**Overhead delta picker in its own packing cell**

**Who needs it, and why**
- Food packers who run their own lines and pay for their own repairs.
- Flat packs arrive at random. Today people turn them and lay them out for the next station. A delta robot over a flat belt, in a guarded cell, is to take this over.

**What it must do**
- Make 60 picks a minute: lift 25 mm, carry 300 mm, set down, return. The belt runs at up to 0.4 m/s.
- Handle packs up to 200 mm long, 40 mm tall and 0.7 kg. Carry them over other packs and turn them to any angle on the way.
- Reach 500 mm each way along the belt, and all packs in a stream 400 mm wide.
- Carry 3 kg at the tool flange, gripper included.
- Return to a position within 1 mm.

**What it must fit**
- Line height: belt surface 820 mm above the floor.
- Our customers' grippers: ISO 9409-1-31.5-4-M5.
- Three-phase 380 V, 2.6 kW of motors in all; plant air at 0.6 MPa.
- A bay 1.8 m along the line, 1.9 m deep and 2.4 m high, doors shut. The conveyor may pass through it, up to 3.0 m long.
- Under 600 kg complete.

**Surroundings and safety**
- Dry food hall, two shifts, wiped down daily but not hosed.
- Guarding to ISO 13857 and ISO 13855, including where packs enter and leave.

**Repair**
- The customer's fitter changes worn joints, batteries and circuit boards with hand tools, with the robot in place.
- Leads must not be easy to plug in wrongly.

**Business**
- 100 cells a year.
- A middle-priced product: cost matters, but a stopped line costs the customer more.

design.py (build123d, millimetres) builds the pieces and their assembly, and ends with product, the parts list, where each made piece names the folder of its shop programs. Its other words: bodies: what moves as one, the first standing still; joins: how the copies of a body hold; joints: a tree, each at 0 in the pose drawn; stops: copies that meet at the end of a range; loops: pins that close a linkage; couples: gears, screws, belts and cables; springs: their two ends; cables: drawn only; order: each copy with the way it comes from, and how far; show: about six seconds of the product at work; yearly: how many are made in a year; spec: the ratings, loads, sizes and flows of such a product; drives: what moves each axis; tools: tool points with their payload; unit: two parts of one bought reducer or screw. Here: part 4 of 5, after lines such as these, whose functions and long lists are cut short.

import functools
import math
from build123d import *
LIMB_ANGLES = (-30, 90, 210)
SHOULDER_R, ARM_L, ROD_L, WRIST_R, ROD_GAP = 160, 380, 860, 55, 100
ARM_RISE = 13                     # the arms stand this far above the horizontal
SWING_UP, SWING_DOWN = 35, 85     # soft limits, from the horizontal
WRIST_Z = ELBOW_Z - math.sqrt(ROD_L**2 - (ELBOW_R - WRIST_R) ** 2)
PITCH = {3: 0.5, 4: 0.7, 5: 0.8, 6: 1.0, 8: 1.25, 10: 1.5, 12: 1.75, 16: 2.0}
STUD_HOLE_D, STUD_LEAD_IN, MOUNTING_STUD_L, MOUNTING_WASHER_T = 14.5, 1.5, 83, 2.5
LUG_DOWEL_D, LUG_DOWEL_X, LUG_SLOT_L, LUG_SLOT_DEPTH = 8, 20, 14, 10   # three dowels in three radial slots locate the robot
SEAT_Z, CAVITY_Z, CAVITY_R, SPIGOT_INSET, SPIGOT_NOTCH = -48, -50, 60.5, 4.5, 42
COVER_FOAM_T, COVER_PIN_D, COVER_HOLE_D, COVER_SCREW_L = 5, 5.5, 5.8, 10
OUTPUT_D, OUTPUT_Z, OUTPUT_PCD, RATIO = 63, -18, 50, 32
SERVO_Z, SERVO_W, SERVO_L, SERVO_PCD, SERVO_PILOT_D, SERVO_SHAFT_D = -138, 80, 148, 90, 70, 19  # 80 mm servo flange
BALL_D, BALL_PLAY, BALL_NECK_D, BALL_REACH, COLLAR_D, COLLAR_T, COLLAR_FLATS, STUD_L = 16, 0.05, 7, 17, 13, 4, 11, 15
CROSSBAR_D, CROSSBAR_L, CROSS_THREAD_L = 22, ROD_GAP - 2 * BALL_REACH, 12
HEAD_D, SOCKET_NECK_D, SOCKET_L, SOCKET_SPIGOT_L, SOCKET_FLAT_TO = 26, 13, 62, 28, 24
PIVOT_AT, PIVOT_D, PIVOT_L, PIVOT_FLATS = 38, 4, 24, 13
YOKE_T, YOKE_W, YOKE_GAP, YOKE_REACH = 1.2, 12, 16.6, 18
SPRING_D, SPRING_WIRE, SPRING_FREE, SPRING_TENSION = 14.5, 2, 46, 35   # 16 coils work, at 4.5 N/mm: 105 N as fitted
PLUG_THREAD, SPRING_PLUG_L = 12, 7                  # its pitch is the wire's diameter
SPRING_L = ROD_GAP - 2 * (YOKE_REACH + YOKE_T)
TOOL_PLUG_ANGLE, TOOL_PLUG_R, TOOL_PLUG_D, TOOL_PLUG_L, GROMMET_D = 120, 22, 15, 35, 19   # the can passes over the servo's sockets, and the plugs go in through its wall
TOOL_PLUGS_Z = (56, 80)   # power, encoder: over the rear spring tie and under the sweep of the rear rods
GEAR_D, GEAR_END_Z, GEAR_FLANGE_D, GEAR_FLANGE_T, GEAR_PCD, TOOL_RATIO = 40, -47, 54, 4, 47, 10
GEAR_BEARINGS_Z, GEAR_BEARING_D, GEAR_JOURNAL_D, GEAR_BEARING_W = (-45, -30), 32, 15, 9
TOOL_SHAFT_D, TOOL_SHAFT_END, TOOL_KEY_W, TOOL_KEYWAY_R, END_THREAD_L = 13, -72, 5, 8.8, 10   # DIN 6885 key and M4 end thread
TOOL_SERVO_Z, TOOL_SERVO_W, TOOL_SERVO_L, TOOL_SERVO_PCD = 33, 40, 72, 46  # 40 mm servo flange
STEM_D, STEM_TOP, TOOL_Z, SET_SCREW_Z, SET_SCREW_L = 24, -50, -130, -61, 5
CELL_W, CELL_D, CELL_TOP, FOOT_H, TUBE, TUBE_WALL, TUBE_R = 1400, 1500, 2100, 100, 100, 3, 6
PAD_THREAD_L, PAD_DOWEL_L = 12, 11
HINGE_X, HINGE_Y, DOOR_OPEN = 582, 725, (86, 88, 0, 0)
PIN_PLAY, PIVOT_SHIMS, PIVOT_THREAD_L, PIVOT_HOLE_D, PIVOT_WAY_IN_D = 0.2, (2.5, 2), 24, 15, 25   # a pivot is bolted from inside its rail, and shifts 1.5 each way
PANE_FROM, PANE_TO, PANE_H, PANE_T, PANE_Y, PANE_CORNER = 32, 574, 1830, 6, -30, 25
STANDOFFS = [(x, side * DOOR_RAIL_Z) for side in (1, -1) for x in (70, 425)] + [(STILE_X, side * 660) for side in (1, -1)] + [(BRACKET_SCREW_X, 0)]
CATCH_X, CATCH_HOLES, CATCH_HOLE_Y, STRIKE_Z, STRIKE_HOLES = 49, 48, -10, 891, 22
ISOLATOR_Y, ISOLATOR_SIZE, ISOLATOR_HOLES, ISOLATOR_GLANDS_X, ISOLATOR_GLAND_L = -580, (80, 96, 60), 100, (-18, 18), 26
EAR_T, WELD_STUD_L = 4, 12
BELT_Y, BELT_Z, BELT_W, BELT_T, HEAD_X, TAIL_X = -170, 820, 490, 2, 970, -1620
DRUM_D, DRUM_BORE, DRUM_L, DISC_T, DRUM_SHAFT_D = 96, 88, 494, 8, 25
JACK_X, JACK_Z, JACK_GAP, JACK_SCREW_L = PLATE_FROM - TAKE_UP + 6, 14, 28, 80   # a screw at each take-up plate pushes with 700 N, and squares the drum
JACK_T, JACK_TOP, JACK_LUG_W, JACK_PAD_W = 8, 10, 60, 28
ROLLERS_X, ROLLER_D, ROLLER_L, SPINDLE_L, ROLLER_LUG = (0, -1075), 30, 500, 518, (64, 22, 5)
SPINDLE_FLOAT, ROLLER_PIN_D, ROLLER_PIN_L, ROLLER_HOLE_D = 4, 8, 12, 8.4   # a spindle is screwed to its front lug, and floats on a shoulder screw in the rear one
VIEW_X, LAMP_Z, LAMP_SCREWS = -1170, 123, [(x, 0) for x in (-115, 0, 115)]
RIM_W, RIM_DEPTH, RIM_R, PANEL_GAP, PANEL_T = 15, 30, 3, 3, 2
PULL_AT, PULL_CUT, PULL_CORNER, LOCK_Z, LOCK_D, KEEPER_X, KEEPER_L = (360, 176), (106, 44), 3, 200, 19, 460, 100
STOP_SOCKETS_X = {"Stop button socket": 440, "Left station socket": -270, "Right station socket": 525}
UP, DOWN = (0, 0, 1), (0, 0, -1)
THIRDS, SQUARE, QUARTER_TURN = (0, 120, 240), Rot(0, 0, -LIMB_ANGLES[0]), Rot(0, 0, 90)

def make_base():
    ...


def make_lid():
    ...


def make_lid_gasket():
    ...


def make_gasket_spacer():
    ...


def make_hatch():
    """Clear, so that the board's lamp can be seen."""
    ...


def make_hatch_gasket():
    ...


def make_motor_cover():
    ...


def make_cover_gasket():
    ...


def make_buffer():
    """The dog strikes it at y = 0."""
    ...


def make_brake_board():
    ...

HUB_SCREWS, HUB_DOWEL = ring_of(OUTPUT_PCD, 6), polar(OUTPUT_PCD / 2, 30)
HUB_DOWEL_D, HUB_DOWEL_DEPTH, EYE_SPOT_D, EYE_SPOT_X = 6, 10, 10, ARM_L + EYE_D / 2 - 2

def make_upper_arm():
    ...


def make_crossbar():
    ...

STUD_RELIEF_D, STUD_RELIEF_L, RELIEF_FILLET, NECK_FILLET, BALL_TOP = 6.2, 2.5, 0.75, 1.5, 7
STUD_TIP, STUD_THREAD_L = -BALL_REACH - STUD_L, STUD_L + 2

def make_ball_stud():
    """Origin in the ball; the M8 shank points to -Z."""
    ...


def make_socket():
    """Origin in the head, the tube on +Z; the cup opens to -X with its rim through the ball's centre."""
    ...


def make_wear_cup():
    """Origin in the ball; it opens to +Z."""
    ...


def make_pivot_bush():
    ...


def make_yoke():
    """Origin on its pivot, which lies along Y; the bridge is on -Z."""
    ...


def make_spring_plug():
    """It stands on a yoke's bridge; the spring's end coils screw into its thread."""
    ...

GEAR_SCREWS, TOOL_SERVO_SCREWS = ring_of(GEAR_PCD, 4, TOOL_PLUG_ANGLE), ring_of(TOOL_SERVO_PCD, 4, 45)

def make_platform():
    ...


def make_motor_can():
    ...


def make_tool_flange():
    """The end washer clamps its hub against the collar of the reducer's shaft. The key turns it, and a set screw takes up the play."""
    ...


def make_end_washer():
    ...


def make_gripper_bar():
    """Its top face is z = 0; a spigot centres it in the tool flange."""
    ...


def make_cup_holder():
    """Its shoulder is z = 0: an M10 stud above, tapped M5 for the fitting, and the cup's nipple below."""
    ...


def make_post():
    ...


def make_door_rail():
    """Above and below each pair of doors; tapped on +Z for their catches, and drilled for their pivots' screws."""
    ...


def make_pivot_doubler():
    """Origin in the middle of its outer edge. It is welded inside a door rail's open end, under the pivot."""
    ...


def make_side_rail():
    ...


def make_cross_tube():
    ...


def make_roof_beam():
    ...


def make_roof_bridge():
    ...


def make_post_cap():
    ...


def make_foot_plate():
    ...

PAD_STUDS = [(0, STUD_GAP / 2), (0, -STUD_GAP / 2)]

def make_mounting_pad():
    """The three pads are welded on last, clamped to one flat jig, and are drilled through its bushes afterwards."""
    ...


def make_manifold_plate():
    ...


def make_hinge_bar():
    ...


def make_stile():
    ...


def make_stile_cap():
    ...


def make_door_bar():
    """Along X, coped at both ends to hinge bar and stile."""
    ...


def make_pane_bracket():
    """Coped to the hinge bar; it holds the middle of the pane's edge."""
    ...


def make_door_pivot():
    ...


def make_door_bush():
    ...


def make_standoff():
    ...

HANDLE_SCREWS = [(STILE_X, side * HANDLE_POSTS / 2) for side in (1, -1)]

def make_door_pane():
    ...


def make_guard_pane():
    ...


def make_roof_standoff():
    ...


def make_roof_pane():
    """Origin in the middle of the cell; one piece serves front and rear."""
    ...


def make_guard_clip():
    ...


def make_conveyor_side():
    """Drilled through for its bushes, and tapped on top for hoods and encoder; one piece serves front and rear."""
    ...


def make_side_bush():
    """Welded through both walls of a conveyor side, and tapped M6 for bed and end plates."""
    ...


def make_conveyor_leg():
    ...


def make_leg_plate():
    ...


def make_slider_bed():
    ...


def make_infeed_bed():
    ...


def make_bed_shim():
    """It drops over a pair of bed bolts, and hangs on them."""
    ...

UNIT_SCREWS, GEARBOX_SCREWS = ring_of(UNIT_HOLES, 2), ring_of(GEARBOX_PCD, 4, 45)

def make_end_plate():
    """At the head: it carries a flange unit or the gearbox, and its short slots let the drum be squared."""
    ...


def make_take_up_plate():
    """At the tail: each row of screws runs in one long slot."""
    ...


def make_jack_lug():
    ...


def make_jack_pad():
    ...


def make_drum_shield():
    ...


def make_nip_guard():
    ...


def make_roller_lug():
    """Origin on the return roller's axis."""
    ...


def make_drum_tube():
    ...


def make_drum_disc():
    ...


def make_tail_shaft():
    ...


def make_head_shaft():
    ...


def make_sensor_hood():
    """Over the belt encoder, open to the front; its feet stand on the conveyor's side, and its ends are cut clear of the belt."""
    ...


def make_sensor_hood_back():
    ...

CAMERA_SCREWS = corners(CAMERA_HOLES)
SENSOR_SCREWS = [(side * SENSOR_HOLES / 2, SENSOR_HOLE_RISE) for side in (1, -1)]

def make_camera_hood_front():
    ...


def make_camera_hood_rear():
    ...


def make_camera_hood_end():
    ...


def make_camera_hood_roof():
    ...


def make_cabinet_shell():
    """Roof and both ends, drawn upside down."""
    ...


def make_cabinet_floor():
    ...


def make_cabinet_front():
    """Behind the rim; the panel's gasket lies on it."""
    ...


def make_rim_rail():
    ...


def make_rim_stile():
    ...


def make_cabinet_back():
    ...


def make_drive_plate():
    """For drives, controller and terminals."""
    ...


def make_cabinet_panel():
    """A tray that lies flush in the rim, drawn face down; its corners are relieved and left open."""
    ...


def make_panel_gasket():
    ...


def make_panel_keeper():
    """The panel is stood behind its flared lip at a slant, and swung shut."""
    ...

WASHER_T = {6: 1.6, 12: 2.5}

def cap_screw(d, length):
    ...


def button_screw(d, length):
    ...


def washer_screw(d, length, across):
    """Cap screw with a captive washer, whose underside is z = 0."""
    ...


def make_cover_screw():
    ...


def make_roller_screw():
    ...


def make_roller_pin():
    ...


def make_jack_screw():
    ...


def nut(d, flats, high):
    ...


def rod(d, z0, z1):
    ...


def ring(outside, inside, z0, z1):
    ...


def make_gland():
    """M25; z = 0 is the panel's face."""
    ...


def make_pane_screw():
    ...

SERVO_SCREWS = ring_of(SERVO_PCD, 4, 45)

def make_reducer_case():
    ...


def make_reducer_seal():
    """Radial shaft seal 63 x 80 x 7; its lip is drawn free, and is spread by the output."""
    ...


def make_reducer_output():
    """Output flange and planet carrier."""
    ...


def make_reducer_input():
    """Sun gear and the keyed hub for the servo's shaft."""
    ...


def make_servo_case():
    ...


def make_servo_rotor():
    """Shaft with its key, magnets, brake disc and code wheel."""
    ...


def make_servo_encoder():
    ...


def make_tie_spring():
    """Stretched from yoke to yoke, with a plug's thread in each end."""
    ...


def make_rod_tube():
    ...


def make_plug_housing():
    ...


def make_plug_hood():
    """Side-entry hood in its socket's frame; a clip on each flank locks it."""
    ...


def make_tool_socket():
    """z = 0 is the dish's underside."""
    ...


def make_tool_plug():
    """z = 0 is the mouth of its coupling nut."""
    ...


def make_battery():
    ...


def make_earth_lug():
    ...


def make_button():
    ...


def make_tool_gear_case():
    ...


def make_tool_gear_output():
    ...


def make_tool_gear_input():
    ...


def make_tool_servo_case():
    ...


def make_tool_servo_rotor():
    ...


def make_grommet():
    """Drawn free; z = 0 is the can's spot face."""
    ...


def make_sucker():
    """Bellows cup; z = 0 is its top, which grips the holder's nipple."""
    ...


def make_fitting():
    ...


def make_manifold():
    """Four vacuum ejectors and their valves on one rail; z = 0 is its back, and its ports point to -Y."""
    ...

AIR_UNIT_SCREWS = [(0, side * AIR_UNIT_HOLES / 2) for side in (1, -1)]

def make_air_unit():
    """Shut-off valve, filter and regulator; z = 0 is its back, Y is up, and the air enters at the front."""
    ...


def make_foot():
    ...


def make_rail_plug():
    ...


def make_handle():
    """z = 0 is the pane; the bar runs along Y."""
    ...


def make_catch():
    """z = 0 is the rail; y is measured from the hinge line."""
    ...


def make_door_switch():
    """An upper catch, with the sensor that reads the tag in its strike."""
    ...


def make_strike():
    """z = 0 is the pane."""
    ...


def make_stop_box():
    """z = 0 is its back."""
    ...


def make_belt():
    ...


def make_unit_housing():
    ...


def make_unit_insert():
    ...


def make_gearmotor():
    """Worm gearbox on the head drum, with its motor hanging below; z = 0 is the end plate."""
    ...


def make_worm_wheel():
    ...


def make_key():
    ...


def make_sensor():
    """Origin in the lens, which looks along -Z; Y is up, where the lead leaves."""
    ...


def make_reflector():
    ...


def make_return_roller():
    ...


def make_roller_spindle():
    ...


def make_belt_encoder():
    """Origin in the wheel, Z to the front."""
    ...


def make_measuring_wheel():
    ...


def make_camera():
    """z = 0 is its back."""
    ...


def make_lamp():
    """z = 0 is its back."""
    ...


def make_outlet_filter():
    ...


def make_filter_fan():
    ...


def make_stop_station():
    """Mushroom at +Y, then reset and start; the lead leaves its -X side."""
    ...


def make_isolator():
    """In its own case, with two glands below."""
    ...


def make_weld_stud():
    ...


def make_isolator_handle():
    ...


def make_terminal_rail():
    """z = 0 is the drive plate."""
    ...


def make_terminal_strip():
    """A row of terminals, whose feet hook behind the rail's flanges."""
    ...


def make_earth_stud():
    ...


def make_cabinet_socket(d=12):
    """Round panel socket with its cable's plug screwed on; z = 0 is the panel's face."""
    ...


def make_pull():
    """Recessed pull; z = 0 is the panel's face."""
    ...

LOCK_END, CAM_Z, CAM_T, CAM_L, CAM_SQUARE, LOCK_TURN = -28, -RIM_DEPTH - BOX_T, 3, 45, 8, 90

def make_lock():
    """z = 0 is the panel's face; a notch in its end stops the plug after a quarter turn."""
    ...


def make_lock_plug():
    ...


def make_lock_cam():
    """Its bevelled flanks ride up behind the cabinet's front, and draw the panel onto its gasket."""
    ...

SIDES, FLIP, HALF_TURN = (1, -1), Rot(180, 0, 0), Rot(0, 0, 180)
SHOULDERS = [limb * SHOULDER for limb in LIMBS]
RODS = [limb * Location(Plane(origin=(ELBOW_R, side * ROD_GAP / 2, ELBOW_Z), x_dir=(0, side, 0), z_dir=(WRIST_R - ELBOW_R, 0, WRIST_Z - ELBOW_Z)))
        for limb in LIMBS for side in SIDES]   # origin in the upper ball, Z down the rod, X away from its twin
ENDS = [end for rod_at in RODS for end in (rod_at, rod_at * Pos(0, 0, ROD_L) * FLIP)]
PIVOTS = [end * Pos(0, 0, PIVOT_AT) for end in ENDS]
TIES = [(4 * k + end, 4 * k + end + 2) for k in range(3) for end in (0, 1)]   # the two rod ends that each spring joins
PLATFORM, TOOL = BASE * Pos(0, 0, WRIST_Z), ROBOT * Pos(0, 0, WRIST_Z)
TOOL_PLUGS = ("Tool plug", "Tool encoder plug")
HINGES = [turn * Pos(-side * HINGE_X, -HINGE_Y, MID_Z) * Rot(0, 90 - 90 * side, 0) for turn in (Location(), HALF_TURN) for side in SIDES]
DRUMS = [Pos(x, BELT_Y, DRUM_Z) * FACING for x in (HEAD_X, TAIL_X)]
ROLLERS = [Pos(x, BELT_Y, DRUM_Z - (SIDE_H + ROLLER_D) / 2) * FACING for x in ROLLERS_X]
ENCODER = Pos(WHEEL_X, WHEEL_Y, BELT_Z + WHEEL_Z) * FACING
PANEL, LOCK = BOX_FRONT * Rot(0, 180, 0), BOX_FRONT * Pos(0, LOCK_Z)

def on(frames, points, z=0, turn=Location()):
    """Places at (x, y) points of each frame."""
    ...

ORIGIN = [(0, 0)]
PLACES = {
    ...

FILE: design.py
    **{name: [LOCK] for name in ("Lock", "Lock plug", "Lock cam")},
    "Lock nut": on(LOCK, ORIGIN, -PANEL_T, FLIP),
    "Cam screw": on(LOCK, ORIGIN, CAM_Z - CAM_T, FLIP),
}


def copies(name, piece):
    return [place * piece for place in PLACES[name]]


if __name__ == "__main__":
    cup_holder, plug_housing, plug_hood, pane_screw, panel_socket = make_cup_holder(), make_plug_housing(), make_plug_hood(), make_pane_screw(), make_cabinet_socket()
    assembly = Compound(children=[
        *copies("Base", make_base()),  # Base
        *copies("Lid gasket", make_lid_gasket()),  # Lid gasket
        *copies("Lid", make_lid()),  # Lid
        *copies("Gasket spacer", make_gasket_spacer()),  # Gasket spacer
        *copies("Lid screw", button_screw(5, 16)),  # Lid screw
        *copies("Hatch gasket", make_hatch_gasket()),  # Hatch gasket
        *copies("Hatch", make_hatch()),  # Hatch
        *copies("Hatch screw", button_screw(5, 12)),  # Hatch screw
        *copies("Earth lug", make_earth_lug()),  # Earth lug
        *copies("Earth screw", cap_screw(5, 8)),  # Earth screw
        *copies("Earth nut", nut(5, 8, 4.7)),  # Earth nut
        *copies("Power socket", plug_housing),  # Power socket
        *copies("Signal socket", plug_housing),  # Signal socket
        *copies("Power plug", plug_hood),  # Power plug
        *copies("Signal plug", plug_hood),  # Signal plug
        *copies("Plug screw", button_screw(4, 10)),  # Plug screw
        *copies("Brake board", make_brake_board()),  # Brake board
        *copies("Battery", make_battery()),  # Battery
        *copies("Board screw", cap_screw(3, 8)),  # Board screw
        *copies("Brake button", make_button()),  # Brake button
        *copies("Tool socket", make_tool_socket()),  # Tool socket
        *copies("Tool plug", make_tool_plug()),  # Tool plug
        *copies("Tool encoder socket", make_tool_socket()),  # Tool encoder socket
        *copies("Tool encoder plug", make_tool_plug()),  # Tool encoder plug
        *copies("Grommet", make_grommet()),  # Grommet
        *copies("Reducer case", make_reducer_case()),  # Reducer case
        *copies("Reducer seal", make_reducer_seal()),  # Reducer seal
        *copies("Reducer input", make_reducer_input()),  # Reducer input
        *copies("Input bearing", ring(42, 30, -117, -110)),  # Input bearing
        *copies("Servo case", make_servo_case()),  # Servo case
        *copies("Servo stator", ring(72, 42, SERVO_Z - 76, SERVO_Z - 22)),  # Servo stator
        *copies("Servo rotor", make_servo_rotor()),  # Servo rotor
        *copies("Front bearing", ring(47, 20, SERVO_Z - 16, SERVO_Z - 2)),  # Front bearing
        *copies("Rear bearing", ring(35, 15, SERVO_Z - 91, SERVO_Z - 80)),  # Rear bearing
        *copies("Servo brake", ring(70, 24, SERVO_Z - 113, SERVO_Z - 94)),  # Servo brake
        *copies("Servo encoder", make_servo_encoder()),  # Servo encoder
        *copies("Motor cover", make_motor_cover()),  # Motor cover
        *copies("Output bearing", ring(80, 55, 0, 13)),  # Output bearing
        *copies("Reducer output", make_reducer_output()),  # Reducer output
        *copies("Reducer screw", cap_screw(5, 20)),  # Reducer screw
        *copies("Face plug", rod(5, -5, 0)),  # Face plug
        *copies("Servo screw", cap_screw(6, 20)),  # Servo screw
        *copies("Cover gasket", make_cover_gasket()),  # Cover gasket
        *copies("Cover screw", make_cover_screw()),  # Cover screw
        *copies("Buffer screw", button_screw(5, 16)),  # Buffer screw
        *copies("Buffer", make_buffer()),  # Buffer
        *copies("Upper arm", make_upper_arm()),  # Upper arm
        *copies("Hub screw", washer_screw(6, 35, 12)),  # Hub screw
        *copies("Hub dowel", rod(HUB_DOWEL_D, 0, 16)),  # Hub dowel
        *copies("Crossbar", make_crossbar()),  # Crossbar
        *copies("Crossbar screw", button_screw(5, 12)),  # Crossbar screw
        *copies("Ball stud", make_ball_stud()),  # Ball stud
        *copies("Rod tube", make_rod_tube()),  # Rod tube
        *copies("Socket", make_socket()),  # Socket
        *copies("Wear cup", make_wear_cup()),  # Wear cup
        *copies("Pivot pin", rod(PIVOT_D, 0, PIVOT_L)),  # Pivot pin
        *copies("Pivot bush", make_pivot_bush()),  # Pivot bush
        *copies("Yoke", make_yoke()),  # Yoke
        *copies("Spring plug", make_spring_plug()),  # Spring plug
        *copies("Yoke screw", button_screw(4, 8)),  # Yoke screw
        *copies("Tie spring", make_tie_spring()),  # Tie spring
        *copies("Platform", make_platform()),  # Platform
        *copies("Motor can", make_motor_can()),  # Motor can
        *copies("Tool gear case", make_tool_gear_case()),  # Tool gear case
        *copies("Tool gear input", make_tool_gear_input()),  # Tool gear input
        *copies("Tool servo case", make_tool_servo_case()),  # Tool servo case
        *copies("Tool servo stator", ring(34, 19, TOOL_SERVO_Z + 7, TOOL_SERVO_Z + 47)),  # Tool servo stator
        *copies("Tool servo rotor", make_tool_servo_rotor()),  # Tool servo rotor
        *copies("Tool gear bearing", ring(GEAR_BEARING_D, GEAR_JOURNAL_D, 0, GEAR_BEARING_W)),  # Tool gear bearing
        *copies("Tool gear screw", cap_screw(3, 10)),  # Tool gear screw
        *copies("Tool servo screw", cap_screw(4, 12)),  # Tool servo screw
        *copies("Can screw", button_screw(3, 8)),  # Can screw
        *copies("Tool gear output", make_tool_gear_output()),  # Tool gear output
        *copies("Tool flange", make_tool_flange()),  # Tool flange
        *copies("End washer", make_end_washer()),  # End washer
        *copies("End screw", cap_screw(4, 12)),  # End screw
        *copies("Flange set screw", rod(4, -SET_SCREW_L, 0)),  # Flange set screw
        *copies("Tool dowel", rod(5, 0, 12)),  # Tool dowel
        *copies("Gripper bar", make_gripper_bar()),  # Gripper bar
        *copies("Gripper screw", cap_screw(5, 14)),  # Gripper screw
        *copies("Green cup holder", cup_holder),  # Green cup holder
        *copies("Orange cup holder", cup_holder),  # Orange cup holder
        *copies("Holder nut", nut(10, 16, 8.4)),  # Holder nut
        *copies("Fitting", make_fitting()),  # Fitting
        *copies("Suction cup", make_sucker()),  # Suction cup
        *copies("Post", make_post()),  # Post
        *copies("Post cap", make_post_cap()),  # Post cap
        *copies("Foot plate", make_foot_plate()),  # Foot plate
        *copies("Foot", make_foot()),  # Foot
        *copies("Foot nut", nut(16, 24, 14.8)),  # Foot nut
        *copies("Door rail", make_door_rail()),  # Door rail
        *copies("Pivot doubler", make_pivot_doubler()),  # Pivot doubler
        *copies("Side rail", make_side_rail()),  # Side rail
        *copies("Cross tube", make_cross_tube()),  # Cross tube
        *copies("Roof beam", make_roof_beam()),  # Roof beam
        *copies("Roof bridge", make_roof_bridge()),  # Roof bridge
        *copies("Mounting pad", make_mounting_pad()),  # Mounting pad
        *copies("Mounting stud", rod(12, -MOUNTING_STUD_L, 0)),  # Mounting stud
        *copies("Mounting dowel", rod(LUG_DOWEL_D, 0, 20)),  # Mounting dowel
        *copies("Mounting washer", ring(24, 13, 0, MOUNTING_WASHER_T)),  # Mounting washer
        *copies("Mounting nut", nut(12, 18, 10.8)),  # Mounting nut
        *copies("Manifold plate", make_manifold_plate()),  # Manifold plate
        *copies("Manifold", make_manifold()),  # Manifold
        *copies("Manifold screw", cap_screw(6, 16)),  # Manifold screw
        *copies("Manifold nut", nut(6, 10, 5.2)),  # Manifold nut
        *copies("Air unit", make_air_unit()),  # Air unit
        *copies("Air unit screw", button_screw(6, 10)),  # Air unit screw
        *copies("Door pivot", make_door_pivot()),  # Door pivot
        *copies("Lower shim", ring(24, 13, 0, PIVOT_SHIMS[0])),  # Lower shim
        *copies("Upper shim", ring(24, 13, 0, PIVOT_SHIMS[1])),  # Upper shim
        *copies("Pivot screw", washer_screw(12, 35, 24)),  # Pivot screw
        *copies("Rail plug", make_rail_plug()),  # Rail plug
        *copies("Door bush", make_door_bush()),  # Door bush
        *copies("Hinge bar", make_hinge_bar()),  # Hinge bar
        *copies("Pane bracket", make_pane_bracket()),  # Pane bracket
        *copies("Door bar", make_door_bar()),  # Door bar
        *copies("Stile", make_stile()),  # Stile
        *copies("Stile cap", make_stile_cap()),  # Stile cap
        *copies("Standoff", make_standoff()),  # Standoff
        *copies("Door pane", make_door_pane()),  # Door pane
        *copies("Pane screw", pane_screw),  # Pane screw
        *copies("Handle", make_handle()),  # Handle
        *copies("Handle screw", pane_screw),  # Handle screw
        *copies("Strike", make_strike()),  # Strike
        *copies("Strike screw", button_screw(4, 10)),  # Strike screw
        *copies("Catch", make_catch()),  # Catch
        *copies("Door switch", make_door_switch()),  # Door switch
        *copies("Catch screw", button_screw(3, 6)),  # Catch screw
        *copies("Guard pane", make_guard_pane()),  # Guard pane
        *copies("Guard clip", make_guard_clip()),  # Guard clip
        *copies("Clip nut", nut(6, 10, 5.2)),  # Clip nut
        *copies("Roof standoff", make_roof_standoff()),  # Roof standoff
        *copies("Roof pane", make_roof_pane()),  # Roof pane
        *copies("Roof screw", pane_screw),  # Roof screw
        *copies("Stop button", make_stop_box()),  # Stop button
        *copies("Stop button screw", button_screw(6, 12)),  # Stop button screw
        *copies("Stop station", make_stop_station()),  # Stop station
        *copies("Weld stud", make_weld_stud()),  # Weld stud
        *copies("Stud nut", nut(5, 8, 4.7)),  # Stud nut
        *copies("Conveyor leg", make_conveyor_leg()),  # Conveyor leg
        *copies("Leg plate", make_leg_plate()),  # Leg plate
        *copies("Conveyor side", make_conveyor_side()),  # Conveyor side
        *copies("Side bush", make_side_bush()),  # Side bush
        *copies("Slider bed", make_slider_bed()),  # Slider bed
        *copies("Infeed bed", make_infeed_bed()),  # Infeed bed
        *copies("Bed bolt", button_screw(6, 35)),  # Bed bolt
        *copies("Bed nut", nut(6, 10, 5.2)),  # Bed nut
        *copies("Bed shim", make_bed_shim()),  # Bed shim
        *copies("End plate", make_end_plate()),  # End plate
        *copies("Take-up plate", make_take_up_plate()),  # Take-up plate
        *copies("Drum shield", make_drum_shield()),  # Drum shield
        *copies("Nip guard", make_nip_guard()),  # Nip guard
        *copies("Nip guard screw", button_screw(5, 8)),  # Nip guard screw
        *copies("Jack pad", make_jack_pad()),  # Jack pad
        *copies("Jack lug", make_jack_lug()),  # Jack lug
        *copies("Jack nut", nut(8, 13, 6.8)),  # Jack nut
        *copies("Jack screw", make_jack_screw()),  # Jack screw
        *copies("Roller lug", make_roller_lug()),  # Roller lug
        *copies("Roller spindle", make_roller_spindle()),  # Roller spindle
        *copies("Return roller", make_return_roller()),  # Return roller
        *copies("Roller screw", make_roller_screw()),  # Roller screw
        *copies("Roller shoulder screw", make_roller_pin()),  # Roller shoulder screw
        *copies("Plate screw", washer_screw(6, 20, 18)),  # Plate screw
        *copies("Drum tube", make_drum_tube()),  # Drum tube
        *copies("Drum disc", make_drum_disc()),  # Drum disc
        *copies("Head shaft", make_head_shaft()),  # Head shaft
        *copies("Tail shaft", make_tail_shaft()),  # Tail shaft
        *copies("Key", make_key()),  # Key
        *copies("Unit housing", make_unit_housing()),  # Unit housing
        *copies("Unit insert", make_unit_insert()),  # Unit insert
        *copies("Unit set screw", rod(6, -6, 0)),  # Unit set screw
        *copies("Unit screw", cap_screw(10, 30)),  # Unit screw
        *copies("Unit nut", nut(10, 16, 8.4)),  # Unit nut
        *copies("Gearmotor", make_gearmotor()),  # Gearmotor
        *copies("Worm wheel", make_worm_wheel()),  # Worm wheel
        *copies("Gearbox screw", cap_screw(8, 16)),  # Gearbox screw
        *copies("Belt", make_belt()),  # Belt
        *copies("Sensor hood", make_sensor_hood()),  # Sensor hood
        *copies("Sensor hood back", make_sensor_hood_back()),  # Sensor hood back
        *copies("Belt encoder", make_belt_encoder()),  # Belt encoder
        *copies("Measuring wheel", make_measuring_wheel()),  # Measuring wheel
        *copies("Encoder screw", button_screw(5, 10)),  # Encoder screw
        *copies("Hood screw", button_screw(5, 8)),  # Hood screw
        *copies("Camera hood rear", make_camera_hood_rear()),  # Camera hood rear
        *copies("Camera hood front", make_camera_hood_front()),  # Camera hood front
        *copies("Camera hood end", make_camera_hood_end()),  # Camera hood end
        *copies("Camera hood roof", make_camera_hood_roof()),  # Camera hood roof
        *copies("Camera", make_camera()),  # Camera
        *copies("Camera screw", button_screw(4, 8)),  # Camera screw
        *copies("Lamp", make_lamp()),  # Lamp
        *copies("Lamp screw", button_screw(4, 8)),  # Lamp screw
        *copies("Trigger sensor", make_sensor()),  # Trigger sensor
        *copies("Sensor screw", button_screw(3, 6)),  # Sensor screw
        *copies("Reflector", make_reflector()),  # Reflector
        *copies("Cabinet shell", make_cabinet_shell()),  # Cabinet shell
        *copies("Cabinet floor", make_cabinet_floor()),  # Cabinet floor
        *copies("Cabinet front", make_cabinet_front()),  # Cabinet front
        *copies("Rim rail", make_rim_rail()),  # Rim rail
        *copies("Rim stile", make_rim_stile()),  # Rim stile
        *copies("Cabinet back", make_cabinet_back()),  # Cabinet back
        *copies("Camera socket", panel_socket),  # Camera socket
        *copies("Sensor socket", panel_socket),  # Sensor socket
        *copies("Manifold socket", panel_socket),  # Manifold socket
        *copies("Door socket", panel_socket),  # Door socket
        *copies("Data socket", panel_socket),  # Data socket
        *copies("Encoder socket", panel_socket),  # Encoder socket
        *copies("Motor socket", panel_socket),  # Motor socket
        *copies("Socket nut", nut(12, 18, 6)),  # Socket nut
        *copies("Stop button socket", make_cabinet_socket(16)),  # Stop button socket
        *copies("Left station socket", make_cabinet_socket(16)),  # Left station socket
        *copies("Right station socket", make_cabinet_socket(16)),  # Right station socket
        *copies("Stop socket nut", nut(16, 24, 8)),  # Stop socket nut
        *copies("Gland", make_gland()),  # Gland
        *copies("Gland nut", nut(25, 30, 5)),  # Gland nut
        *copies("Filter fan", make_filter_fan()),  # Filter fan
        *copies("Outlet filter", make_outlet_filter()),  # Outlet filter
        *copies("Isolator", make_isolator()),  # Isolator
        *copies("Isolator handle", make_isolator_handle()),  # Isolator handle
        *copies("Plate standoff", make_standoff()),  # Plate standoff
        *copies("Drive plate", make_drive_plate()),  # Drive plate
        *copies("Drive plate screw", button_screw(6, 10)),  # Drive plate screw
        *copies("Terminal rail", make_terminal_rail()),  # Terminal rail
        *copies("Terminal strip", make_terminal_strip()),  # Terminal strip
        *copies("Strip screw", button_screw(5, 8)),  # Strip screw
        *copies("Panel gasket", make_panel_gasket()),  # Panel gasket
        *copies("Cabinet panel", make_cabinet_panel()),  # Cabinet panel
        *copies("Earth stud", make_earth_stud()),  # Earth stud
        *copies("Panel keeper", make_panel_keeper()),  # Panel keeper
        *copies("Pull", make_pull()),  # Pull
        *copies("Lock", make_lock()),  # Lock
        *copies("Lock plug", make_lock_plug()),  # Lock plug
        *copies("Lock cam", make_lock_cam()),  # Lock cam
        *copies("Lock nut", nut(LOCK_D, 24, 5)),  # Lock nut
        *copies("Cam screw", button_screw(5, 10)),  # Cam screw
    ])


# ======== The product ========

def names(name, *which):
    """Copies of a piece, counted from 0; all of them if none is given."""
    return [f"{name}-{k + 1}" for k in which or range(len(PLACES[name]))]


def share(k, parts, *pieces):
    """The k-th of so many equal shares of each piece's copies."""
    return [copy for piece in pieces for copy in names(piece)[k * len(PLACES[piece]) // parts:(k + 1) * len(PLACES[piece]) // parts]]


def place_of(copy):
    name, _, number = copy.rpartition("-")
    return PLACES[name][int(number) - 1]


def spot(place, point=(0, 0, 0)):
    return [round(v, 4) for v in (place * Pos(*point)).position]


def way(place, direction=UP):
    return [round(v, 6) + 0.0 for v in ((place * Pos(*direction)).position - place.position).normalized()]


def put(copy_names, direction=UP, travel=100):
    return {"put": [copy_names] if isinstance(copy_names, str) else copy_names, "from": list(direction), "travel": travel}


def first(*copy_names):
    return {"put": list(copy_names)}


def fit(copy_names, travel=40, direction=UP):
    """Each copy comes along an axis of its own; those that come the same way share a step."""
    steps = {}
    for copy in copy_names:
        steps.setdefault(tuple(way(place_of(copy), direction)), []).append(copy)
    return [put(together, along, travel) for along, together in steps.items()]


def singly(copy_names, travel=40):
    return [step for copy in copy_names for step in fit([copy], travel)]


def group(name, steps):
    return {"group": name, "steps": steps}


def made(material, finish, folder=None, **more):
    return {"material": material, "finish": finish, **({"folder": folder} if folder else {}), **more}


def bought(what, finish=None, grams=None, material=None, **more):
    given = {"finish": finish, "grams": grams, "material": material, **more}
    return {"bought": what, **{key: value for key, value in given.items() if value is not None}}


def threads(d, z0, z1, at=ORIGIN, male=False, pitch=None):
    return [{"male": male, "d": d, "pitch": pitch or PITCH[d], "from": [x, y, z0], "to": [x, y, z1]} for x, y in at]


STAINLESS, STEEL_LOOK, WHITE, BLACK = "stainless steel 304", "stainless steel", "white paint", "black paint"
ALLOY, HARD_ALLOY, CAST_ALLOY = "aluminium 6061-T6", "aluminium 7075-T6", "aluminium A356"
REDUCER = "two-stage planetary reducer, 90 mm class, flange output, 32:1, 130 N m rated, 3 arcmin"   # its output is drilled to order, for the six screws and the dowel of the hub
SERVO = "AC servo motor 750 W 220 V, 80 mm flange, 3000 rpm, 2.4 N m, with 24 V brake and 23-bit absolute encoder"
TOOL_GEAR = "precision planetary reducer 40 mm, 10:1, 12 N m rated, keyed shaft 13, sealed bearings for 700 N radial at mid-shaft and 350 N axial"
TOOL_SERVO = "AC servo motor 100 W 220 V, 40 mm flange, 3000 rpm, 0.32 N m, with absolute encoder"
TOOL_CODINGS = ("M12, S-coded, three phases and earth, 630 V 12 A", "M12, A-coded, 8 poles, shielded, 30 V 2 A")
GEARMOTOR = "three-phase motor 380 V 250 W with worm gear size 050, 15:1"
UNIT = "flange bearing unit UCFL205, thermoplastic housing sleeved for M10, stainless insert"
ROLLER = "stainless conveyor roller 30 x 500, sealed bearings, spindle tapped M6"
ENCODER_UNIT = "measuring-wheel encoder on a sprung arm, wheel 200 round, 2000 pulses a turn, 24 V 1 W"
LOCK_UNIT = "quarter-turn cam lock M19, grip 31.5"

PIECES = {
    "Base": made(CAST_ALLOY, WHITE),
    "Lid": made("aluminium 5052-H32", WHITE),
    "Lid gasket": made("foam", "light grey rubber"),
    "Hatch": made("PC", "clear"),
    "Hatch gasket": made("foam", "light grey rubber"),
    "Motor cover": made("ABS", "white plastic"),
    "Cover gasket": made("foam", "white rubber"),
    "Panel gasket": made("foam", "black rubber"),
    "Buffer": made("TPU", "#ecebe4 rubber"),   # 95 Shore A
    "Brake board": made("FR4", "green plastic"),
    "Upper arm": made(CAST_ALLOY, WHITE),
    "Crossbar": made(HARD_ALLOY, "aluminium", threads=[t for side in SIDES for t in threads(8, side * CROSSBAR_L / 2, side * (CROSSBAR_L / 2 - STUD_THREAD_L))]),

    "Ball stud": made("stainless steel 420", STEEL_LOOK, threads=threads(8, -BALL_REACH - STUD_RELIEF_L, -BALL_REACH - STUD_L, male=True)),
    "Socket": made(HARD_ALLOY, "aluminium"),
    "Wear cup": made("acetal (POM)", "white plastic"),
    "Pivot bush": made("acetal (POM)", "black plastic"),
    "Yoke": made(STAINLESS, STEEL_LOOK),
    "Spring plug": made(STAINLESS, STEEL_LOOK, threads=threads(PLUG_THREAD, SPRING_PLUG_L, 0, male=True, pitch=SPRING_WIRE)),
    "Platform": made(ALLOY, BLACK, threads=[
        {"male": False, "d": 8, "pitch": PITCH[8], "from": spot(Rot(0, 0, a), (WRIST_R, side * CROSSBAR_L / 2, 0)), "to": spot(Rot(0, 0, a), (WRIST_R, side * (CROSSBAR_L / 2 - STUD_THREAD_L), 0))}
        for a in THIRDS for side in SIDES]),
    "Motor can": made(ALLOY, BLACK),
    "Tool flange": made(ALLOY, "aluminium"),
    "Gripper bar": made(ALLOY, "aluminium"),
    "Green cup holder": made(ALLOY, "#9db84a paint", "cup_holder"),
    "Orange cup holder": made(ALLOY, "#d9803f paint", "cup_holder"),
    **{name: made(STAINLESS, STEEL_LOOK) for name in (
        "Gasket spacer", "End washer", "Drum shield", "Post", "Post cap", "Foot plate", "Door rail", "Side rail", "Cross tube", "Roof beam", "Manifold plate", "Door pivot", "Hinge bar", "Door bar",
        "Stile", "Stile cap", "Standoff", "Guard clip", "Conveyor leg", "Leg plate", "Conveyor side", "Side bush", "Slider bed", "Infeed bed", "End plate", "Drum tube", "Drum disc",
        "Head shaft", "Tail shaft", "Sensor hood", "Cabinet shell", "Cabinet floor", "Cabinet front", "Cabinet back", "Cabinet panel", "Panel keeper",
        "Pane bracket", "Nip guard", "Jack pad", "Roller lug", "Sensor hood back", "Camera hood rear", "Camera hood front", "Camera hood end", "Camera hood roof",
        "Rim rail", "Rim stile", "Drive plate", "Roof bridge", "Pivot doubler", "Bed shim", "Roof standoff")},
    "Take-up plate": made(STAINLESS, STEEL_LOOK, "take_up_plate"),
    "Jack lug": made(STAINLESS, STEEL_LOOK, threads=threads(8, 0, JACK_T)),
    "Plate standoff": made(STAINLESS, STEEL_LOOK, "standoff"),
    "Mounting pad": made(STAINLESS, STEEL_LOOK, threads=threads(12, 0, PAD_THREAD_L, PAD_STUDS)),
    "Door bush": made("phosphor bronze", "bronze"),
    "Door pane": made("PC", "clear"),
    "Guard pane": made("PC", "clear"),
    "Roof pane": made("PC", "clear"),

    "Reducer case": bought(REDUCER, "blackened steel", 1750, "steel", threads=threads(6, SERVO_Z, SERVO_Z + 14, SERVO_SCREWS)),
    "Reducer output": bought(REDUCER, "steel", 1250, "steel", threads=threads(6, OUTPUT_Z, OUTPUT_Z - 14, HUB_SCREWS)),
    "Reducer input": bought(REDUCER, "steel", 140, "steel"),
    "Reducer seal": bought(REDUCER, "black rubber", 20, "rubber NBR"),
    "Output bearing": bought(REDUCER, "steel", 180, "steel"),
    "Input bearing": bought(REDUCER, "steel", 25, "steel"),
    "Servo case": bought(SERVO, BLACK, 650, "aluminium"),
    "Servo stator": bought(SERVO, "copper", 1100, "steel"),
    "Servo rotor": bought(SERVO, "steel", 750, "steel"),
    "Front bearing": bought(SERVO, "steel", 105, "steel"),
    "Rear bearing": bought(SERVO, "steel", 45, "steel"),
    "Servo brake": bought(SERVO, "zinc steel", 480, "steel"),
    "Servo encoder": bought(SERVO, "black plastic", 110, "PBT-GF30"),
    "Tool gear case": bought(TOOL_GEAR, "blackened steel", 250, "steel", threads=threads(4, TOOL_SERVO_Z, TOOL_SERVO_Z - 9, TOOL_SERVO_SCREWS)),
    "Tool gear output": bought(TOOL_GEAR, "steel", 130, "steel", threads=threads(4, TOOL_SHAFT_END, TOOL_SHAFT_END + END_THREAD_L)),
    "Tool gear input": bought(TOOL_GEAR, "steel", 30, "steel"),
    "Tool gear bearing": bought(TOOL_GEAR, "steel", 30, "steel"),
    "Tool servo case": bought(TOOL_SERVO, BLACK, 150, "aluminium", threads=[{"male": True, "d": 12, "pitch": 1, "from": [TOOL_PLUG_R, 0, z], "to": [TOOL_PLUG_R + 8, 0, z]} for z in TOOL_PLUGS_Z]),
    "Tool servo stator": bought(TOOL_SERVO, "copper", 200, "steel"),
    "Tool servo rotor": bought(TOOL_SERVO, "steel", 100, "steel"),
    **{name: bought(f"panel socket {kind}", "nickel", 18, "brass", threads=threads(12, 0, -10, male=True, pitch=1.5) + threads(12, 4, 12, male=True, pitch=1))
       for name, kind in zip(("Tool socket", "Tool encoder socket"), TOOL_CODINGS)},
    **{name: bought(f"plug {kind}, moulded on its cable", "black plastic", 16, "PA6", threads=threads(12, 0, 9, pitch=1)) for name, kind in zip(TOOL_PLUGS, TOOL_CODINGS)},
    "Grommet": bought("sleeve grommet 15 for a hole of 19", "black rubber", 1, "rubber EPDM"),
    **{name: bought(f"socket cap screw M{d}x{length} with captive washer {across}, ISO 10644", finish, grams, material, threads=threads(d, 0, WASHER_T[d] - length, male=True))
       for name, d, length, across, finish, grams, material in (("Hub screw", 6, 35, 12, "blackened steel", 11, "steel"), ("Plate screw", 6, 20, 18, STEEL_LOOK, 9, "stainless steel"),
                                                                ("Pivot screw", 12, 35, 24, STEEL_LOOK, 53, "stainless steel"))},
    "Pivot pin": bought("centre-grooved pin ISO 8742 4x24", STEEL_LOOK, 2.4, "stainless steel"),
    **{name: bought(f"button head sealing screw M{d}x{length}, O-ring under the head", STEEL_LOOK, grams, "stainless steel", threads=threads(d, 0, -length, male=True))
       for name, d, length, grams in (("Plug screw", 4, 10, 1.3), ("Hatch screw", 5, 12, 2.5))},
    "Cover screw": bought("button head shoulder screw M4, shoulder 5.5 across and 4.5 long, seal under the head", STEEL_LOOK, 1.7, "stainless steel",
                          threads=threads(4, -SPIGOT_INSET, -COVER_SCREW_L, male=True)),
    "Earth lug": bought("earth ring terminal M5, serrated, for 2.5 mm2", "tin", 2, "copper"),
    "Rod tube": bought(f"carbon-epoxy tube 16 x 13 x {ROD_L - 2 * SOCKET_L}, roll-wrapped", "black plastic", 78, "carbon fibre"),
    "Tie spring": bought(f"tension spring, wire {SPRING_WIRE}, {SPRING_D} across, free length {SPRING_FREE}, initial tension {SPRING_TENSION} N, plain ends for screw-in plugs", STEEL_LOOK, 22, "stainless steel",
                         threads=threads(PLUG_THREAD, 0, SPRING_PLUG_L, pitch=SPRING_WIRE) + threads(PLUG_THREAD, SPRING_L, SPRING_L - SPRING_PLUG_L, pitch=SPRING_WIRE)),
    "Power socket": bought("heavy-duty bulkhead socket size 16B, 40 poles, 250 V 10 A, keyed", "grey paint", 260, "aluminium"),
    "Signal socket": bought("heavy-duty bulkhead socket size 16B, 72 poles, 50 V 5 A, keyed", "grey paint", 260, "aluminium"),
    "Power plug": bought("heavy-duty plug size 16B, 40 poles, 250 V 10 A, side-entry hood with gland and locking clip", "grey paint", 320, "aluminium"),
    "Signal plug": bought("heavy-duty plug size 16B, 72 poles, 50 V 5 A, side-entry hood with gland and locking clip", "grey paint", 320, "aluminium"),
    "Battery": bought("encoder backup battery 3.6 V 2.4 Ah in holder, fused", "black plastic", 35, "ABS"),
    "Brake button": bought("momentary push button M12, 24 V 3 A, IP67", "stainless steel", 15, "stainless steel", threads=threads(12, 0, -10, male=True, pitch=1.5)),
    "Suction cup": bought("bellows suction cup 32 mm", "#3f86c6 rubber", 6, "silicone"),
    "Fitting": bought("push-in fitting M5 for 6 mm tube", "nickel", 5, "brass", threads=threads(5, 0, -4, male=True)),
    "Manifold": bought("vacuum ejector manifold, 4 ejectors with suck and blow valves and vacuum switches, 24 V 8 W, 0.6 MPa", "black plastic", 1600, "aluminium"),
    "Air unit": bought("filter regulator G1/4 with gauge and venting shut-off valve, set to 0.6 MPa", "black plastic", 450, "aluminium", threads=threads(6, 0, 9, AIR_UNIT_SCREWS)),
    "Foot": bought("levelling foot 100 x M16, stainless", STEEL_LOOK, 700, "stainless steel", threads=threads(16, FOOT_H + 30, 40, male=True)),
    "Handle": bought("bar handle 32 x 600, stainless tube", STEEL_LOOK, 650, "stainless steel", threads=threads(6, 0, 14, [(0, y) for _, y in HANDLE_SCREWS])),
    **{name: bought("glass cap screw M6x14, head 22", STEEL_LOOK, 20, "stainless steel", threads=threads(6, 0, -14, male=True)) for name in ("Pane screw", "Handle screw", "Roof screw")},
    "Catch": bought("double ball catch 68 mm", STEEL_LOOK, 60, "stainless steel"),
    "Door switch": bought("double ball catch 68 mm with coded safety switch, two channels 24 V 0.2 A", STEEL_LOOK, 75, "stainless steel"),
    "Strike": bought("strike for ball catch, with coded tag", STEEL_LOOK, 20, "stainless steel", threads=threads(4, 0, 4, [(side * STRIKE_HOLES / 2, 0) for side in SIDES])),
    "Stop button": bought("emergency stop station, two break contacts 24 V 3 A", "black plastic", 280, "PC"),
    "Rail plug": bought(f"snap-in blanking plug {PIVOT_WAY_IN_D}", "grey plastic", 1.5, "LDPE"),
    "Upper shim": bought("shim washer 13 x 24 x 2", STEEL_LOOK, 5, "stainless steel"),
    "Belt": bought(f"PU food conveyor belt {BELT_W} x {BELT_T}, open length with finger-punched ends for a hot splice", "#2a62a8 rubber", 6400, "TPU"),
    "Roller spindle": bought(ROLLER, STEEL_LOOK, 460, "stainless steel", threads=[t for side in SIDES for t in threads(6, side * SPINDLE_L / 2, side * (SPINDLE_L / 2 - 15))]),
    "Return roller": bought(ROLLER, STEEL_LOOK, 600, "stainless steel"),
    "Roller screw": bought("flanged button head screw M6x16, ISO 7380-2", STEEL_LOOK, 5, "stainless steel", threads=threads(6, 0, -16, male=True)),
    "Roller shoulder screw": bought(f"shoulder screw M6, shoulder {ROLLER_PIN_D} across and {ROLLER_PIN_L} long, ISO 7379", STEEL_LOOK, 12, "stainless steel",
                                    threads=threads(6, -ROLLER_PIN_L, -ROLLER_PIN_L - 11, male=True)),
    "Belt encoder": bought(ENCODER_UNIT, BLACK, 320, "aluminium"),
    "Measuring wheel": bought(ENCODER_UNIT, "dark grey plastic", 60, "aluminium"),
    "Camera": bought("smart camera with lens and lamp outputs, 24 V 6 W", BLACK, 280, "aluminium", threads=threads(4, 0, 8, CAMERA_SCREWS)),
    "Lamp": bought("LED bar light 270 mm, 24 V 8 W", "aluminium", 220, "aluminium", threads=threads(4, 0, 8, LAMP_SCREWS)),
    "Unit housing": bought(UNIT, "black plastic", 130, "PBT-GF30"),
    "Unit insert": bought(UNIT, "steel", 190, "stainless steel", threads=[{"male": False, "d": 6, "pitch": 1, "from": [17, 0, 31.5], "to": [DRUM_SHAFT_D / 2, 0, 31.5]}]),
    "Gearmotor": bought(GEARMOTOR, "#b9bcc2 paint", 8200, "aluminium", threads=threads(8, 0, 14, GEARBOX_SCREWS)),
    "Worm wheel": bought(GEARMOTOR, "steel", 1100, "steel"),
    "Key": bought("parallel key DIN 6885 A 8x7x56", "steel", 24, "steel"),
    "Trigger sensor": bought("miniature retro-reflective laser sensor, polarised, coaxial, class 1, 24 V 0.7 W", "black plastic", 25, "PBT-GF30", threads=threads(3, 0, 7, SENSOR_SCREWS)),
    "Reflector": bought("self-adhesive micro-prism reflector 40 x 30", "white plastic", 1.5, "acrylic"),
    # No plug fits another's socket
    **{name: bought(what, "black plastic", 30, "brass", threads=threads(12, 0, -10, male=True, pitch=1.5)) for name, what in {
        "Sensor socket": "A-coded M12 supply socket with plug, 4 poles, 24 V 4 A",
        "Encoder socket": "A-coded M12 supply socket with plug, 8 poles, 24 V 2 A",
        "Camera socket": "A-coded M12 supply socket with plug, 12 poles, 24 V 1.5 A",
        "Manifold socket": "A-coded M12 supply socket with plug, 17 poles, 24 V 1.5 A",
        "Door socket": "B-coded M12 supply socket with plug, 5 poles, 24 V 4 A",
        "Data socket": "X-coded M12 Ethernet socket with plug, 8 poles, shielded",
        "Motor socket": "S-coded M12 supply socket with plug, three phases and earth, 630 V 12 A"}.items()},
    **{name: bought(f"M16 supply socket with plug, {poles} poles, keyed, 24 V 3 A", "black plastic", 50, "brass", threads=threads(16, 0, -10, male=True, pitch=1.5))
       for name, poles in zip(STOP_SOCKETS_X, (4, 8, 12))},
    "Pull": bought("snap-in recessed pull 122 x 58", "#3c6288 plastic", 25, "ABS"),
    "Gland": bought("cable gland M25 for 11 to 17 mm, with cord grip", "nickel", 60, "brass", threads=threads(25, 0, -10, male=True, pitch=1.5)),
    "Gland nut": bought("gland lock nut M25x1.5", "nickel", 12, "brass", threads=threads(25, 0, 5, pitch=1.5)),
    "Filter fan": bought("snap-in filter fan 92 x 92, 24 V 4 W, 25 m3/h, IP54", "light grey plastic", 220, "ABS V0"),
    "Outlet filter": bought("snap-in outlet filter 92 x 92, IP54", "light grey plastic", 80, "ABS V0"),
    "Isolator": bought("enclosed three-pole main switch 400 V 25 A, IP65, with two cable glands", "grey plastic", 380, "PC V0",
                       threads=threads(22, ISOLATOR_SIZE[2], ISOLATOR_SIZE[2] + 9, male=True, pitch=1.5)),
    "Stop station": bought("slim emergency stop station with reset and start buttons, two break contacts 24 V 3 A, IP65", "#e2b814 plastic", 150, "PC"),
    "Weld stud": bought(f"weld stud M5x{WELD_STUD_L}, ISO 13918 PT", STEEL_LOOK, 2, STAINLESS, threads=threads(5, 0.8, WELD_STUD_L, male=True)),
    "Isolator handle": bought("padlockable handle for the main switch", "#c0281e plastic", 45, "PA6", threads=threads(22, 0, 11, pitch=1.5)),
    "Terminal rail": bought("DIN rail 35 x 7.5", "zinc steel", 200, "steel"),
    "Terminal strip": bought("row of finger-safe snap-on terminal blocks with end clamps, 500 V 24 A", "grey plastic", 650, "PA6 V0"),
    "Earth stud": bought("earthing weld stud M5x10, flange 13", STEEL_LOOK, 3.5, STAINLESS, threads=threads(5, 2, 12, male=True)),
    "Lock": bought(LOCK_UNIT, "chrome", 40, "zinc", threads=threads(LOCK_D, 0, LOCK_END, male=True, pitch=1)),
    "Lock plug": bought(LOCK_UNIT, "chrome", 30, "zinc", threads=threads(5, CAM_Z - CAM_T + 0.2, CAM_Z + 8)),
    "Lock cam": bought("cam 45 with a square hole of 8, for a quarter-turn lock", "zinc steel", 20, "steel"),
    "Lock nut": bought("lock nut M19x1", "zinc steel", 8, "steel", threads=threads(LOCK_D, 0, 5, pitch=1)),
    **{name: bought(what) for name, what in {
        "Lid screw": "ISO7380 M5x16", "Board screw": "ISO4762 M3x8", "Reducer screw": "ISO4762 M5x20", "Face plug": "ISO4026 M5x5", "Servo screw": "ISO4762 M6x20",
        "Buffer screw": "ISO7380 M5x16", "Earth screw": "ISO4762 M5x8", "Earth nut": "ISO4032 M5", "Hub dowel": "ISO2338 6x16",
        "Crossbar screw": "ISO7380 M5x12", "Yoke screw": "ISO7380 M4x8", "Tool gear screw": "ISO4762 M3x10", "Tool servo screw": "ISO4762 M4x12",
        "Can screw": "ISO7380 M3x8", "End screw": "ISO4762 M4x12", "Flange set screw": f"ISO4026 M4x{SET_SCREW_L}", "Tool dowel": "ISO2338 5x12",
        "Gripper screw": "ISO4762 M5x14", "Holder nut": "ISO4032 M10", "Foot nut": "ISO4032 M16", "Mounting stud": f"ROD M12x{MOUNTING_STUD_L}", "Mounting nut": "ISO4032 M12",
        "Manifold screw": "ISO4762 M6x16", "Manifold nut": "ISO4032 M6", "Air unit screw": "ISO7380 M6x10", "Clip nut": "ISO4032 M6",
        "Strike screw": "ISO7380 M4x10", "Catch screw": "ISO7380 M3x6", "Stop button screw": "ISO7380 M6x12", "Bed bolt": "ISO7380 M6x35", "Bed nut": "ISO4032 M6",
        "Unit set screw": "ISO4026 M6x6", "Unit screw": "ISO4762 M10x30", "Unit nut": "ISO4032 M10",
        "Gearbox screw": "ISO4762 M8x16", "Socket nut": "ISO4035 M12x1.5", "Stop socket nut": "ISO4035 M16x1.5", "Sensor screw": "ISO7380 M3x6", "Stud nut": "ISO4032 M5",
        "Mounting dowel": "ISO2338 8x20", "Mounting washer": "ISO7089 M12", "Lower shim": "ISO7089 M12", "Jack screw": f"ISO4017 M8x{JACK_SCREW_L}", "Jack nut": "ISO4032 M8",
        "Nip guard screw": "ISO7380 M5x8", "Encoder screw": "ISO7380 M5x10", "Hood screw": "ISO7380 M5x8", "Camera screw": "ISO7380 M4x8",
        "Lamp screw": "ISO7380 M4x8", "Drive plate screw": "ISO7380 M6x10", "Strip screw": "ISO7380 M5x8", "Cam screw": "ISO7380 M5x10",
    }.items()},
}
for name in ("Lid screw", "Clip nut", "Crossbar screw", "Yoke screw", "Can screw", "Gripper screw", "Holder nut", "Foot nut", "Strike screw",
             "Catch screw", "Stop button screw", "Bed bolt", "Bed nut", "Unit screw", "Lower shim", "Jack screw", "Jack nut", "Nip guard screw", "Sensor screw", "Stud nut",
             "Encoder screw", "Hood screw", "Camera screw", "Lamp screw"):
    PIECES[name]["finish"] = STEEL_LOOK
PIECES["Face plug"]["finish"] = WHITE
for name, piece in PIECES.items():
    if "bought" not in piece:
        piece.setdefault("folder", name.lower().replace(" ", "_"))

ELBOW_STUDS = [names("Ball stud", 4 * k, 4 * k + 2) for k in range(3)]
WRIST_STUDS = names("Ball stud", *range(1, 12, 2))
DRUM_PLATES = names("End plate") + names("Take-up plate")
GRIPPER_PARTS = ("Tool flange", "End washer", "End screw", "Flange set screw", "Tool dowel", "Gripper bar", "Gripper screw", "Green cup holder", "Orange cup holder", "Holder nut", "Fitting", "Suction cup")
YOKE_PARTS = ("Yoke", "Spring plug", "Yoke screw")
DOOR_PARTS = ("Hinge bar", "Pane bracket", "Door bush", "Door bar", "Stile", "Stile cap", "Standoff", "Door pane", "Handle", "Handle screw", "Strike", "Strike screw")
DOOR_SCREWS = [names("Pane screw")[k * len(STANDOFFS):(k + 1) * len(STANDOFFS)] for k in range(4)]
BODIES = {
    "frame": names("Base"),
    **{f"arm {k + 1}": share(k, 3, "Upper arm", "Reducer output", "Hub screw", "Hub dowel", "Crossbar", "Crossbar screw") + ELBOW_STUDS[k] for k in range(3)},
    **{f"rotor {k + 1}": share(k, 3, "Servo rotor", "Reducer input") for k in range(3)},
    **{f"rod {k + 1}": share(k, 6, "Rod tube", "Socket", "Wear cup", "Pivot pin", "Pivot bush") for k in range(6)},
    # A spring keeps its length and holds its two yokes in line, so the three count as one body
    **{f"tie {k + 1}": [copy for end in ends for copy in share(end, 12, *YOKE_PARTS)] + names("Tie spring", k) for k, ends in enumerate(TIES)},
    "platform": share(0, 1, "Platform", "Motor can", "Can screw", "Tool gear case", "Tool gear bearing", "Tool gear screw", "Tool servo case", "Tool servo stator", "Tool servo screw")
                + names("Grommet") + WRIST_STUDS + share(1, 2, *TOOL_PLUGS),
    "tool rotor": share(0, 1, "Tool servo rotor", "Tool gear input"),
    "tool": share(0, 1, "Tool gear output", *GRIPPER_PARTS),
    "head drum": share(0, 2, "Drum tube", "Drum disc") + share(0, 1, "Head shaft", "Key", "Worm wheel") + share(0, 3, "Unit insert", "Unit set screw"),
    "tail drum": share(1, 2, "Drum tube", "Drum disc") + names("Tail shaft") + names("Unit insert", 1, 2) + names("Unit set screw", 1, 2),
    **{f"door {k + 1}": share(k, 4, *DOOR_PARTS) + DOOR_SCREWS[k] for k in range(4)},
    **{f"roller {k + 1}": names("Return roller", k) for k in range(2)},
    "measuring wheel": names("Measuring wheel"),
    "lock plug": share(0, 1, "Lock plug", "Lock cam", "Cam screw"),
}


def joined(how, ones, others):
    """Pairs of copies; a short list is spread evenly over a long one."""
    count = max(len(ones), len(others))
    return [[ones[k * len(ones) // count], others[k * len(others) // count], how] for k in range(count)]


# Every screw and nut of the robot and its mounting is set with medium threadlocker; all cut edges are dressed.
# All welds are TIG, but for the weld studs'. Posts and roof beams are 1 rear right, 2 rear left, 3 front left, 4 front right.
JOINS = [
    *joined("weld", names("Post cap"), names("Post")), *joined("weld", names("Foot plate"), names("Post")), *joined("weld", names("Pivot doubler"), names("Door rail")),
    *[[rail, post, "weld"] for rails, posts in ((names("Door rail", 0, 1), (2, 3)), (names("Door rail", 2, 3), (0, 1)), (names("Side rail", 0, 1, 2), (0, 3)), (names("Side rail", 3, 4, 5), (1, 2)))
      for rail in rails for post in names("Post", *posts)],
    *[[tube, rail, "weld"] for tube, rails in zip(names("Cross tube"), ((2, 5), (0, 3), (0, 3))) for rail in names("Side rail", *rails)],
    *joined("weld", names("Roof beam"), names("Cross tube", 0)), *joined("weld", names("Roof beam"), names("Door rail", 3, 1)), *joined("weld", names("Roof bridge"), names("Roof beam", 0, 1)),
    *joined("weld", names("Mounting pad"), ["Roof beam-4", "Roof bridge-1", "Roof beam-3"]), *joined("press", names("Mounting dowel"), names("Mounting pad")), ["Manifold plate-1", "Cross tube-1", "weld"],
    *joined("weld", names("Guard clip"), names("Side rail", 1, 1, 1, 2, 2, 2, 4, 4, 4, 5, 5, 5, 1, 1) + names("Post", 2, 2)),
    *joined("weld", names("Weld stud"), ["Post-3", "Side rail-2", "Side rail-5"]),
    *[[standoff, tube, "weld"] for standoff, tube in zip(names("Roof standoff"), [
        tube for beams, rails in (((0, 1), (2, 5)), ((2, 3), (5, 2))) for row in (names("Cross tube", 0, 0), names("Roof beam", *beams), names("Roof beam", *beams))
        for tube in row + names("Side rail", *rails)])],
    *joined("snap", names("Rail plug"), names("Door rail", 1, 3)), *joined("weld", names("Pane bracket"), names("Hinge bar")),
    *joined("weld", names("Door bar"), names("Hinge bar")), *joined("weld", names("Door bar"), names("Stile")), *joined("weld", names("Stile cap"), names("Stile")),
    *[[standoff, bar, "weld"] for k in range(4) for standoff, bar in zip(share(k, 4, "Standoff"), names("Door bar", 2 * k, 2 * k, 2 * k + 1, 2 * k + 1) + names("Stile", k, k) + names("Pane bracket", k))],
    *joined("press", names("Door bush"), names("Hinge bar")),
    *joined("weld", names("Conveyor leg"), names("Side rail", 0, 3, 0, 3)), *joined("weld", names("Leg plate"), names("Conveyor leg")),
    *joined("weld", names("Leg plate"), names("Conveyor side")),
    *joined("weld", names("Side bush"), names("Conveyor side")), *joined("weld", names("Roller lug"), names("Conveyor side", 1, 0, 1, 0)),
    *joined("weld", names("Jack lug"), names("Conveyor side", 1, 0)), *joined("weld", names("Jack pad"), names("Take-up plate")), ["Sensor hood back-1", "Sensor hood-1", "weld"],
    ["Reflector-1", "Camera hood front-1", "glue"],
    *[[sheet, wall, "weld"] for sheet in names("Camera hood end") + names("Camera hood roof") for wall in ("Camera hood front-1", "Camera hood rear-1")],
    *joined("weld", names("Drum disc"), names("Drum tube")), *joined("weld", names("Drum disc"), ["Head shaft-1", "Tail shaft-1"]),
    *joined("weld", names("Drum shield"), DRUM_PLATES), ["Key-1", "Head shaft-1", "press"],
    *joined("weld", ["Cabinet floor-1", "Cabinet front-1", "Cabinet back-1"], names("Cabinet shell")), *joined("weld", names("Cabinet floor"), names("Cross tube", 1, 2)),
    *joined("weld", names("Rim rail") + names("Rim stile"), names("Cabinet front")), *joined("weld", names("Panel keeper"), names("Rim rail", 1)),
    *joined("weld", names("Cabinet back"), names("Plate standoff")), ["Earth stud-1", "Cabinet panel-1", "weld"], ["Panel gasket-1", "Cabinet front-1", "glue"],
    *joined("snap", names("Pull"), names("Cabinet panel")), *joined("snap", ["Filter fan-1", "Outlet filter-1"], names("Cabinet back")),
    ["Terminal strip-1", "Terminal rail-1", "snap"], ["Power plug-1", "Power socket-1", "clamp"], ["Signal plug-1", "Signal socket-1", "clamp"],
    *joined("press", names("Hub dowel"), names("Upper arm")), *joined("press", names("Grommet"), names("Motor can")),
    *joined("glue", names("Socket"), names("Rod tube")), *joined("snap", names("Wear cup"), names("Socket")),
    *joined("press", names("Pivot pin"), names("Socket")), *joined("press", names("Pivot bush"), names("Pivot pin")),
    ["Tool dowel-1", "Gripper bar-1", "press"],
    *joined("press", names("Suction cup"), names("Green cup holder") + names("Orange cup holder")),   # stretched over the nipple's head
]


def hinge(name, on_body, moves, place, point=(0, 0, 0), axis=UP, **more):
    return {"name": name, "type": "hinge", "on": on_body, "moves": moves, "at": spot(place, point), "axis": way(place, axis), **more}


def ball(name, on_body, moves, end, turn):
    return {"name": name, "type": "ball", "on": on_body, "moves": moves, "at": spot(end), "axis": way(end, (1, 0, 0)),
            "range": {"tilt": [-SIDE_SWING, SIDE_SWING], "lean": [-SIDE_SWING, SIDE_SWING], "turn": sorted(turn)}}


# Within these ranges the platform covers 1,100 mm across, from 660 to 860 below the shoulders; there the controller keeps it off the belt and the frame,
# and within 400 of the robot's axis toward the front doors: the gripper then stays the 160 mm from their panes that a stop of 0.1 s asks (ISO 13855).
# For packs that overhang the gripper, the controller brings this limit in to 320.
SIDE_SWING, ELBOW_FOLD, ELBOW_OPEN, WRIST_TURN = 40, 18, 122, 45
DOOR_SWING = round(math.degrees(math.atan2(PANE_FROM, PANE_T - PANE_Y) + math.acos((CELL_D / 2 - HINGE_Y) / math.hypot(PANE_FROM, PANE_T - PANE_Y))), 1)
JOINTS = [
    *[hinge(f"shoulder {k + 1}", "frame", f"arm {k + 1}", SHOULDERS[k], (0, 0, OUTPUT_Z), DOWN, range=[ARM_RISE - SWING_UP, ARM_RISE + SWING_DOWN]) for k in range(3)],
    *[hinge(f"servo {k + 1}", "frame", f"rotor {k + 1}", SHOULDERS[k], (0, 0, SERVO_Z), DOWN) for k in range(3)],
    *[ball(f"elbow {k + 1}", f"arm {k // 2 + 1}", f"rod {k + 1}", RODS[k], (SIDES[k % 2] * ELBOW_FOLD, -SIDES[k % 2] * ELBOW_OPEN)) for k in range(6)],
    ball("wrist", "rod 1", "platform", ENDS[1], (-WRIST_TURN, WRIST_TURN)),
    *[hinge(f"yoke {k + 1}", f"rod {end // 2 + 1}", f"tie {k + 1}", PIVOTS[end], axis=(0, 1, 0), range=[-SIDE_SWING, SIDE_SWING]) for k, (end, _) in enumerate(TIES)],
    hinge("tool", "platform", "tool", TOOL, (0, 0, GEAR_END_Z), range=[-180, 180]),
    hinge("tool servo", "platform", "tool rotor", TOOL, (0, 0, TOOL_SERVO_Z)),
    hinge("belt", "frame", "head drum", DRUMS[0], axis=DOWN),
    hinge("tail", "frame", "tail drum", DRUMS[1], axis=DOWN),
    *[hinge(f"roller {k + 1}", "frame", f"roller {k + 1}", ROLLERS[k]) for k in range(2)],
    hinge("encoder", "frame", "measuring wheel", ENCODER),
    hinge("lock", "frame", "lock plug", LOCK, range=[0, LOCK_TURN], holds_by=["Lock cam-1", "Cabinet front-1"]),
    *[hinge(f"door {k + 1}", "frame", f"door {k + 1}", HINGES[k], axis=DOWN, range=[-DOOR_OPEN[k], DOOR_SWING - DOOR_OPEN[k]]) for k in range(4)],
]
LOOPS = [
    *[{"type": "ball", "between": [f"rod {k + 1}", "platform"], "at": spot(ENDS[2 * k + 1])} for k in range(1, 6)],
    *[{"between": [f"tie {k + 1}", f"rod {end // 2 + 1}"], "at": spot(PIVOTS[end], (0, side * (YOKE_GAP + YOKE_T) / 2, 0)), "axis": way(PIVOTS[end], (0, 1, 0))}
      for k, (_, end) in enumerate(TIES) for side in SIDES],
]


def reach(x, y, z):
    """Shoulder values that move the platform by so much from where it stands."""
    values = {}
    for k, angle in enumerate(LIMB_ANGLES):
        u, t, _ = (Rot(0, 0, -angle) * Pos(x, y)).position
        u, h = u + WRIST_R - SHOULDER_R, WRIST_Z + z
        opening = math.acos((u**2 + t**2 + h**2 + ARM_L**2 - ROD_L**2) / (2 * ARM_L * math.hypot(u, h)))
        values[f"shoulder {k + 1}"] = round(ARM_RISE - math.degrees(math.atan2(h, u) + opening), 1)
    return values


PICK, DROP, DIP = (-300, -70), (380, -120), -105
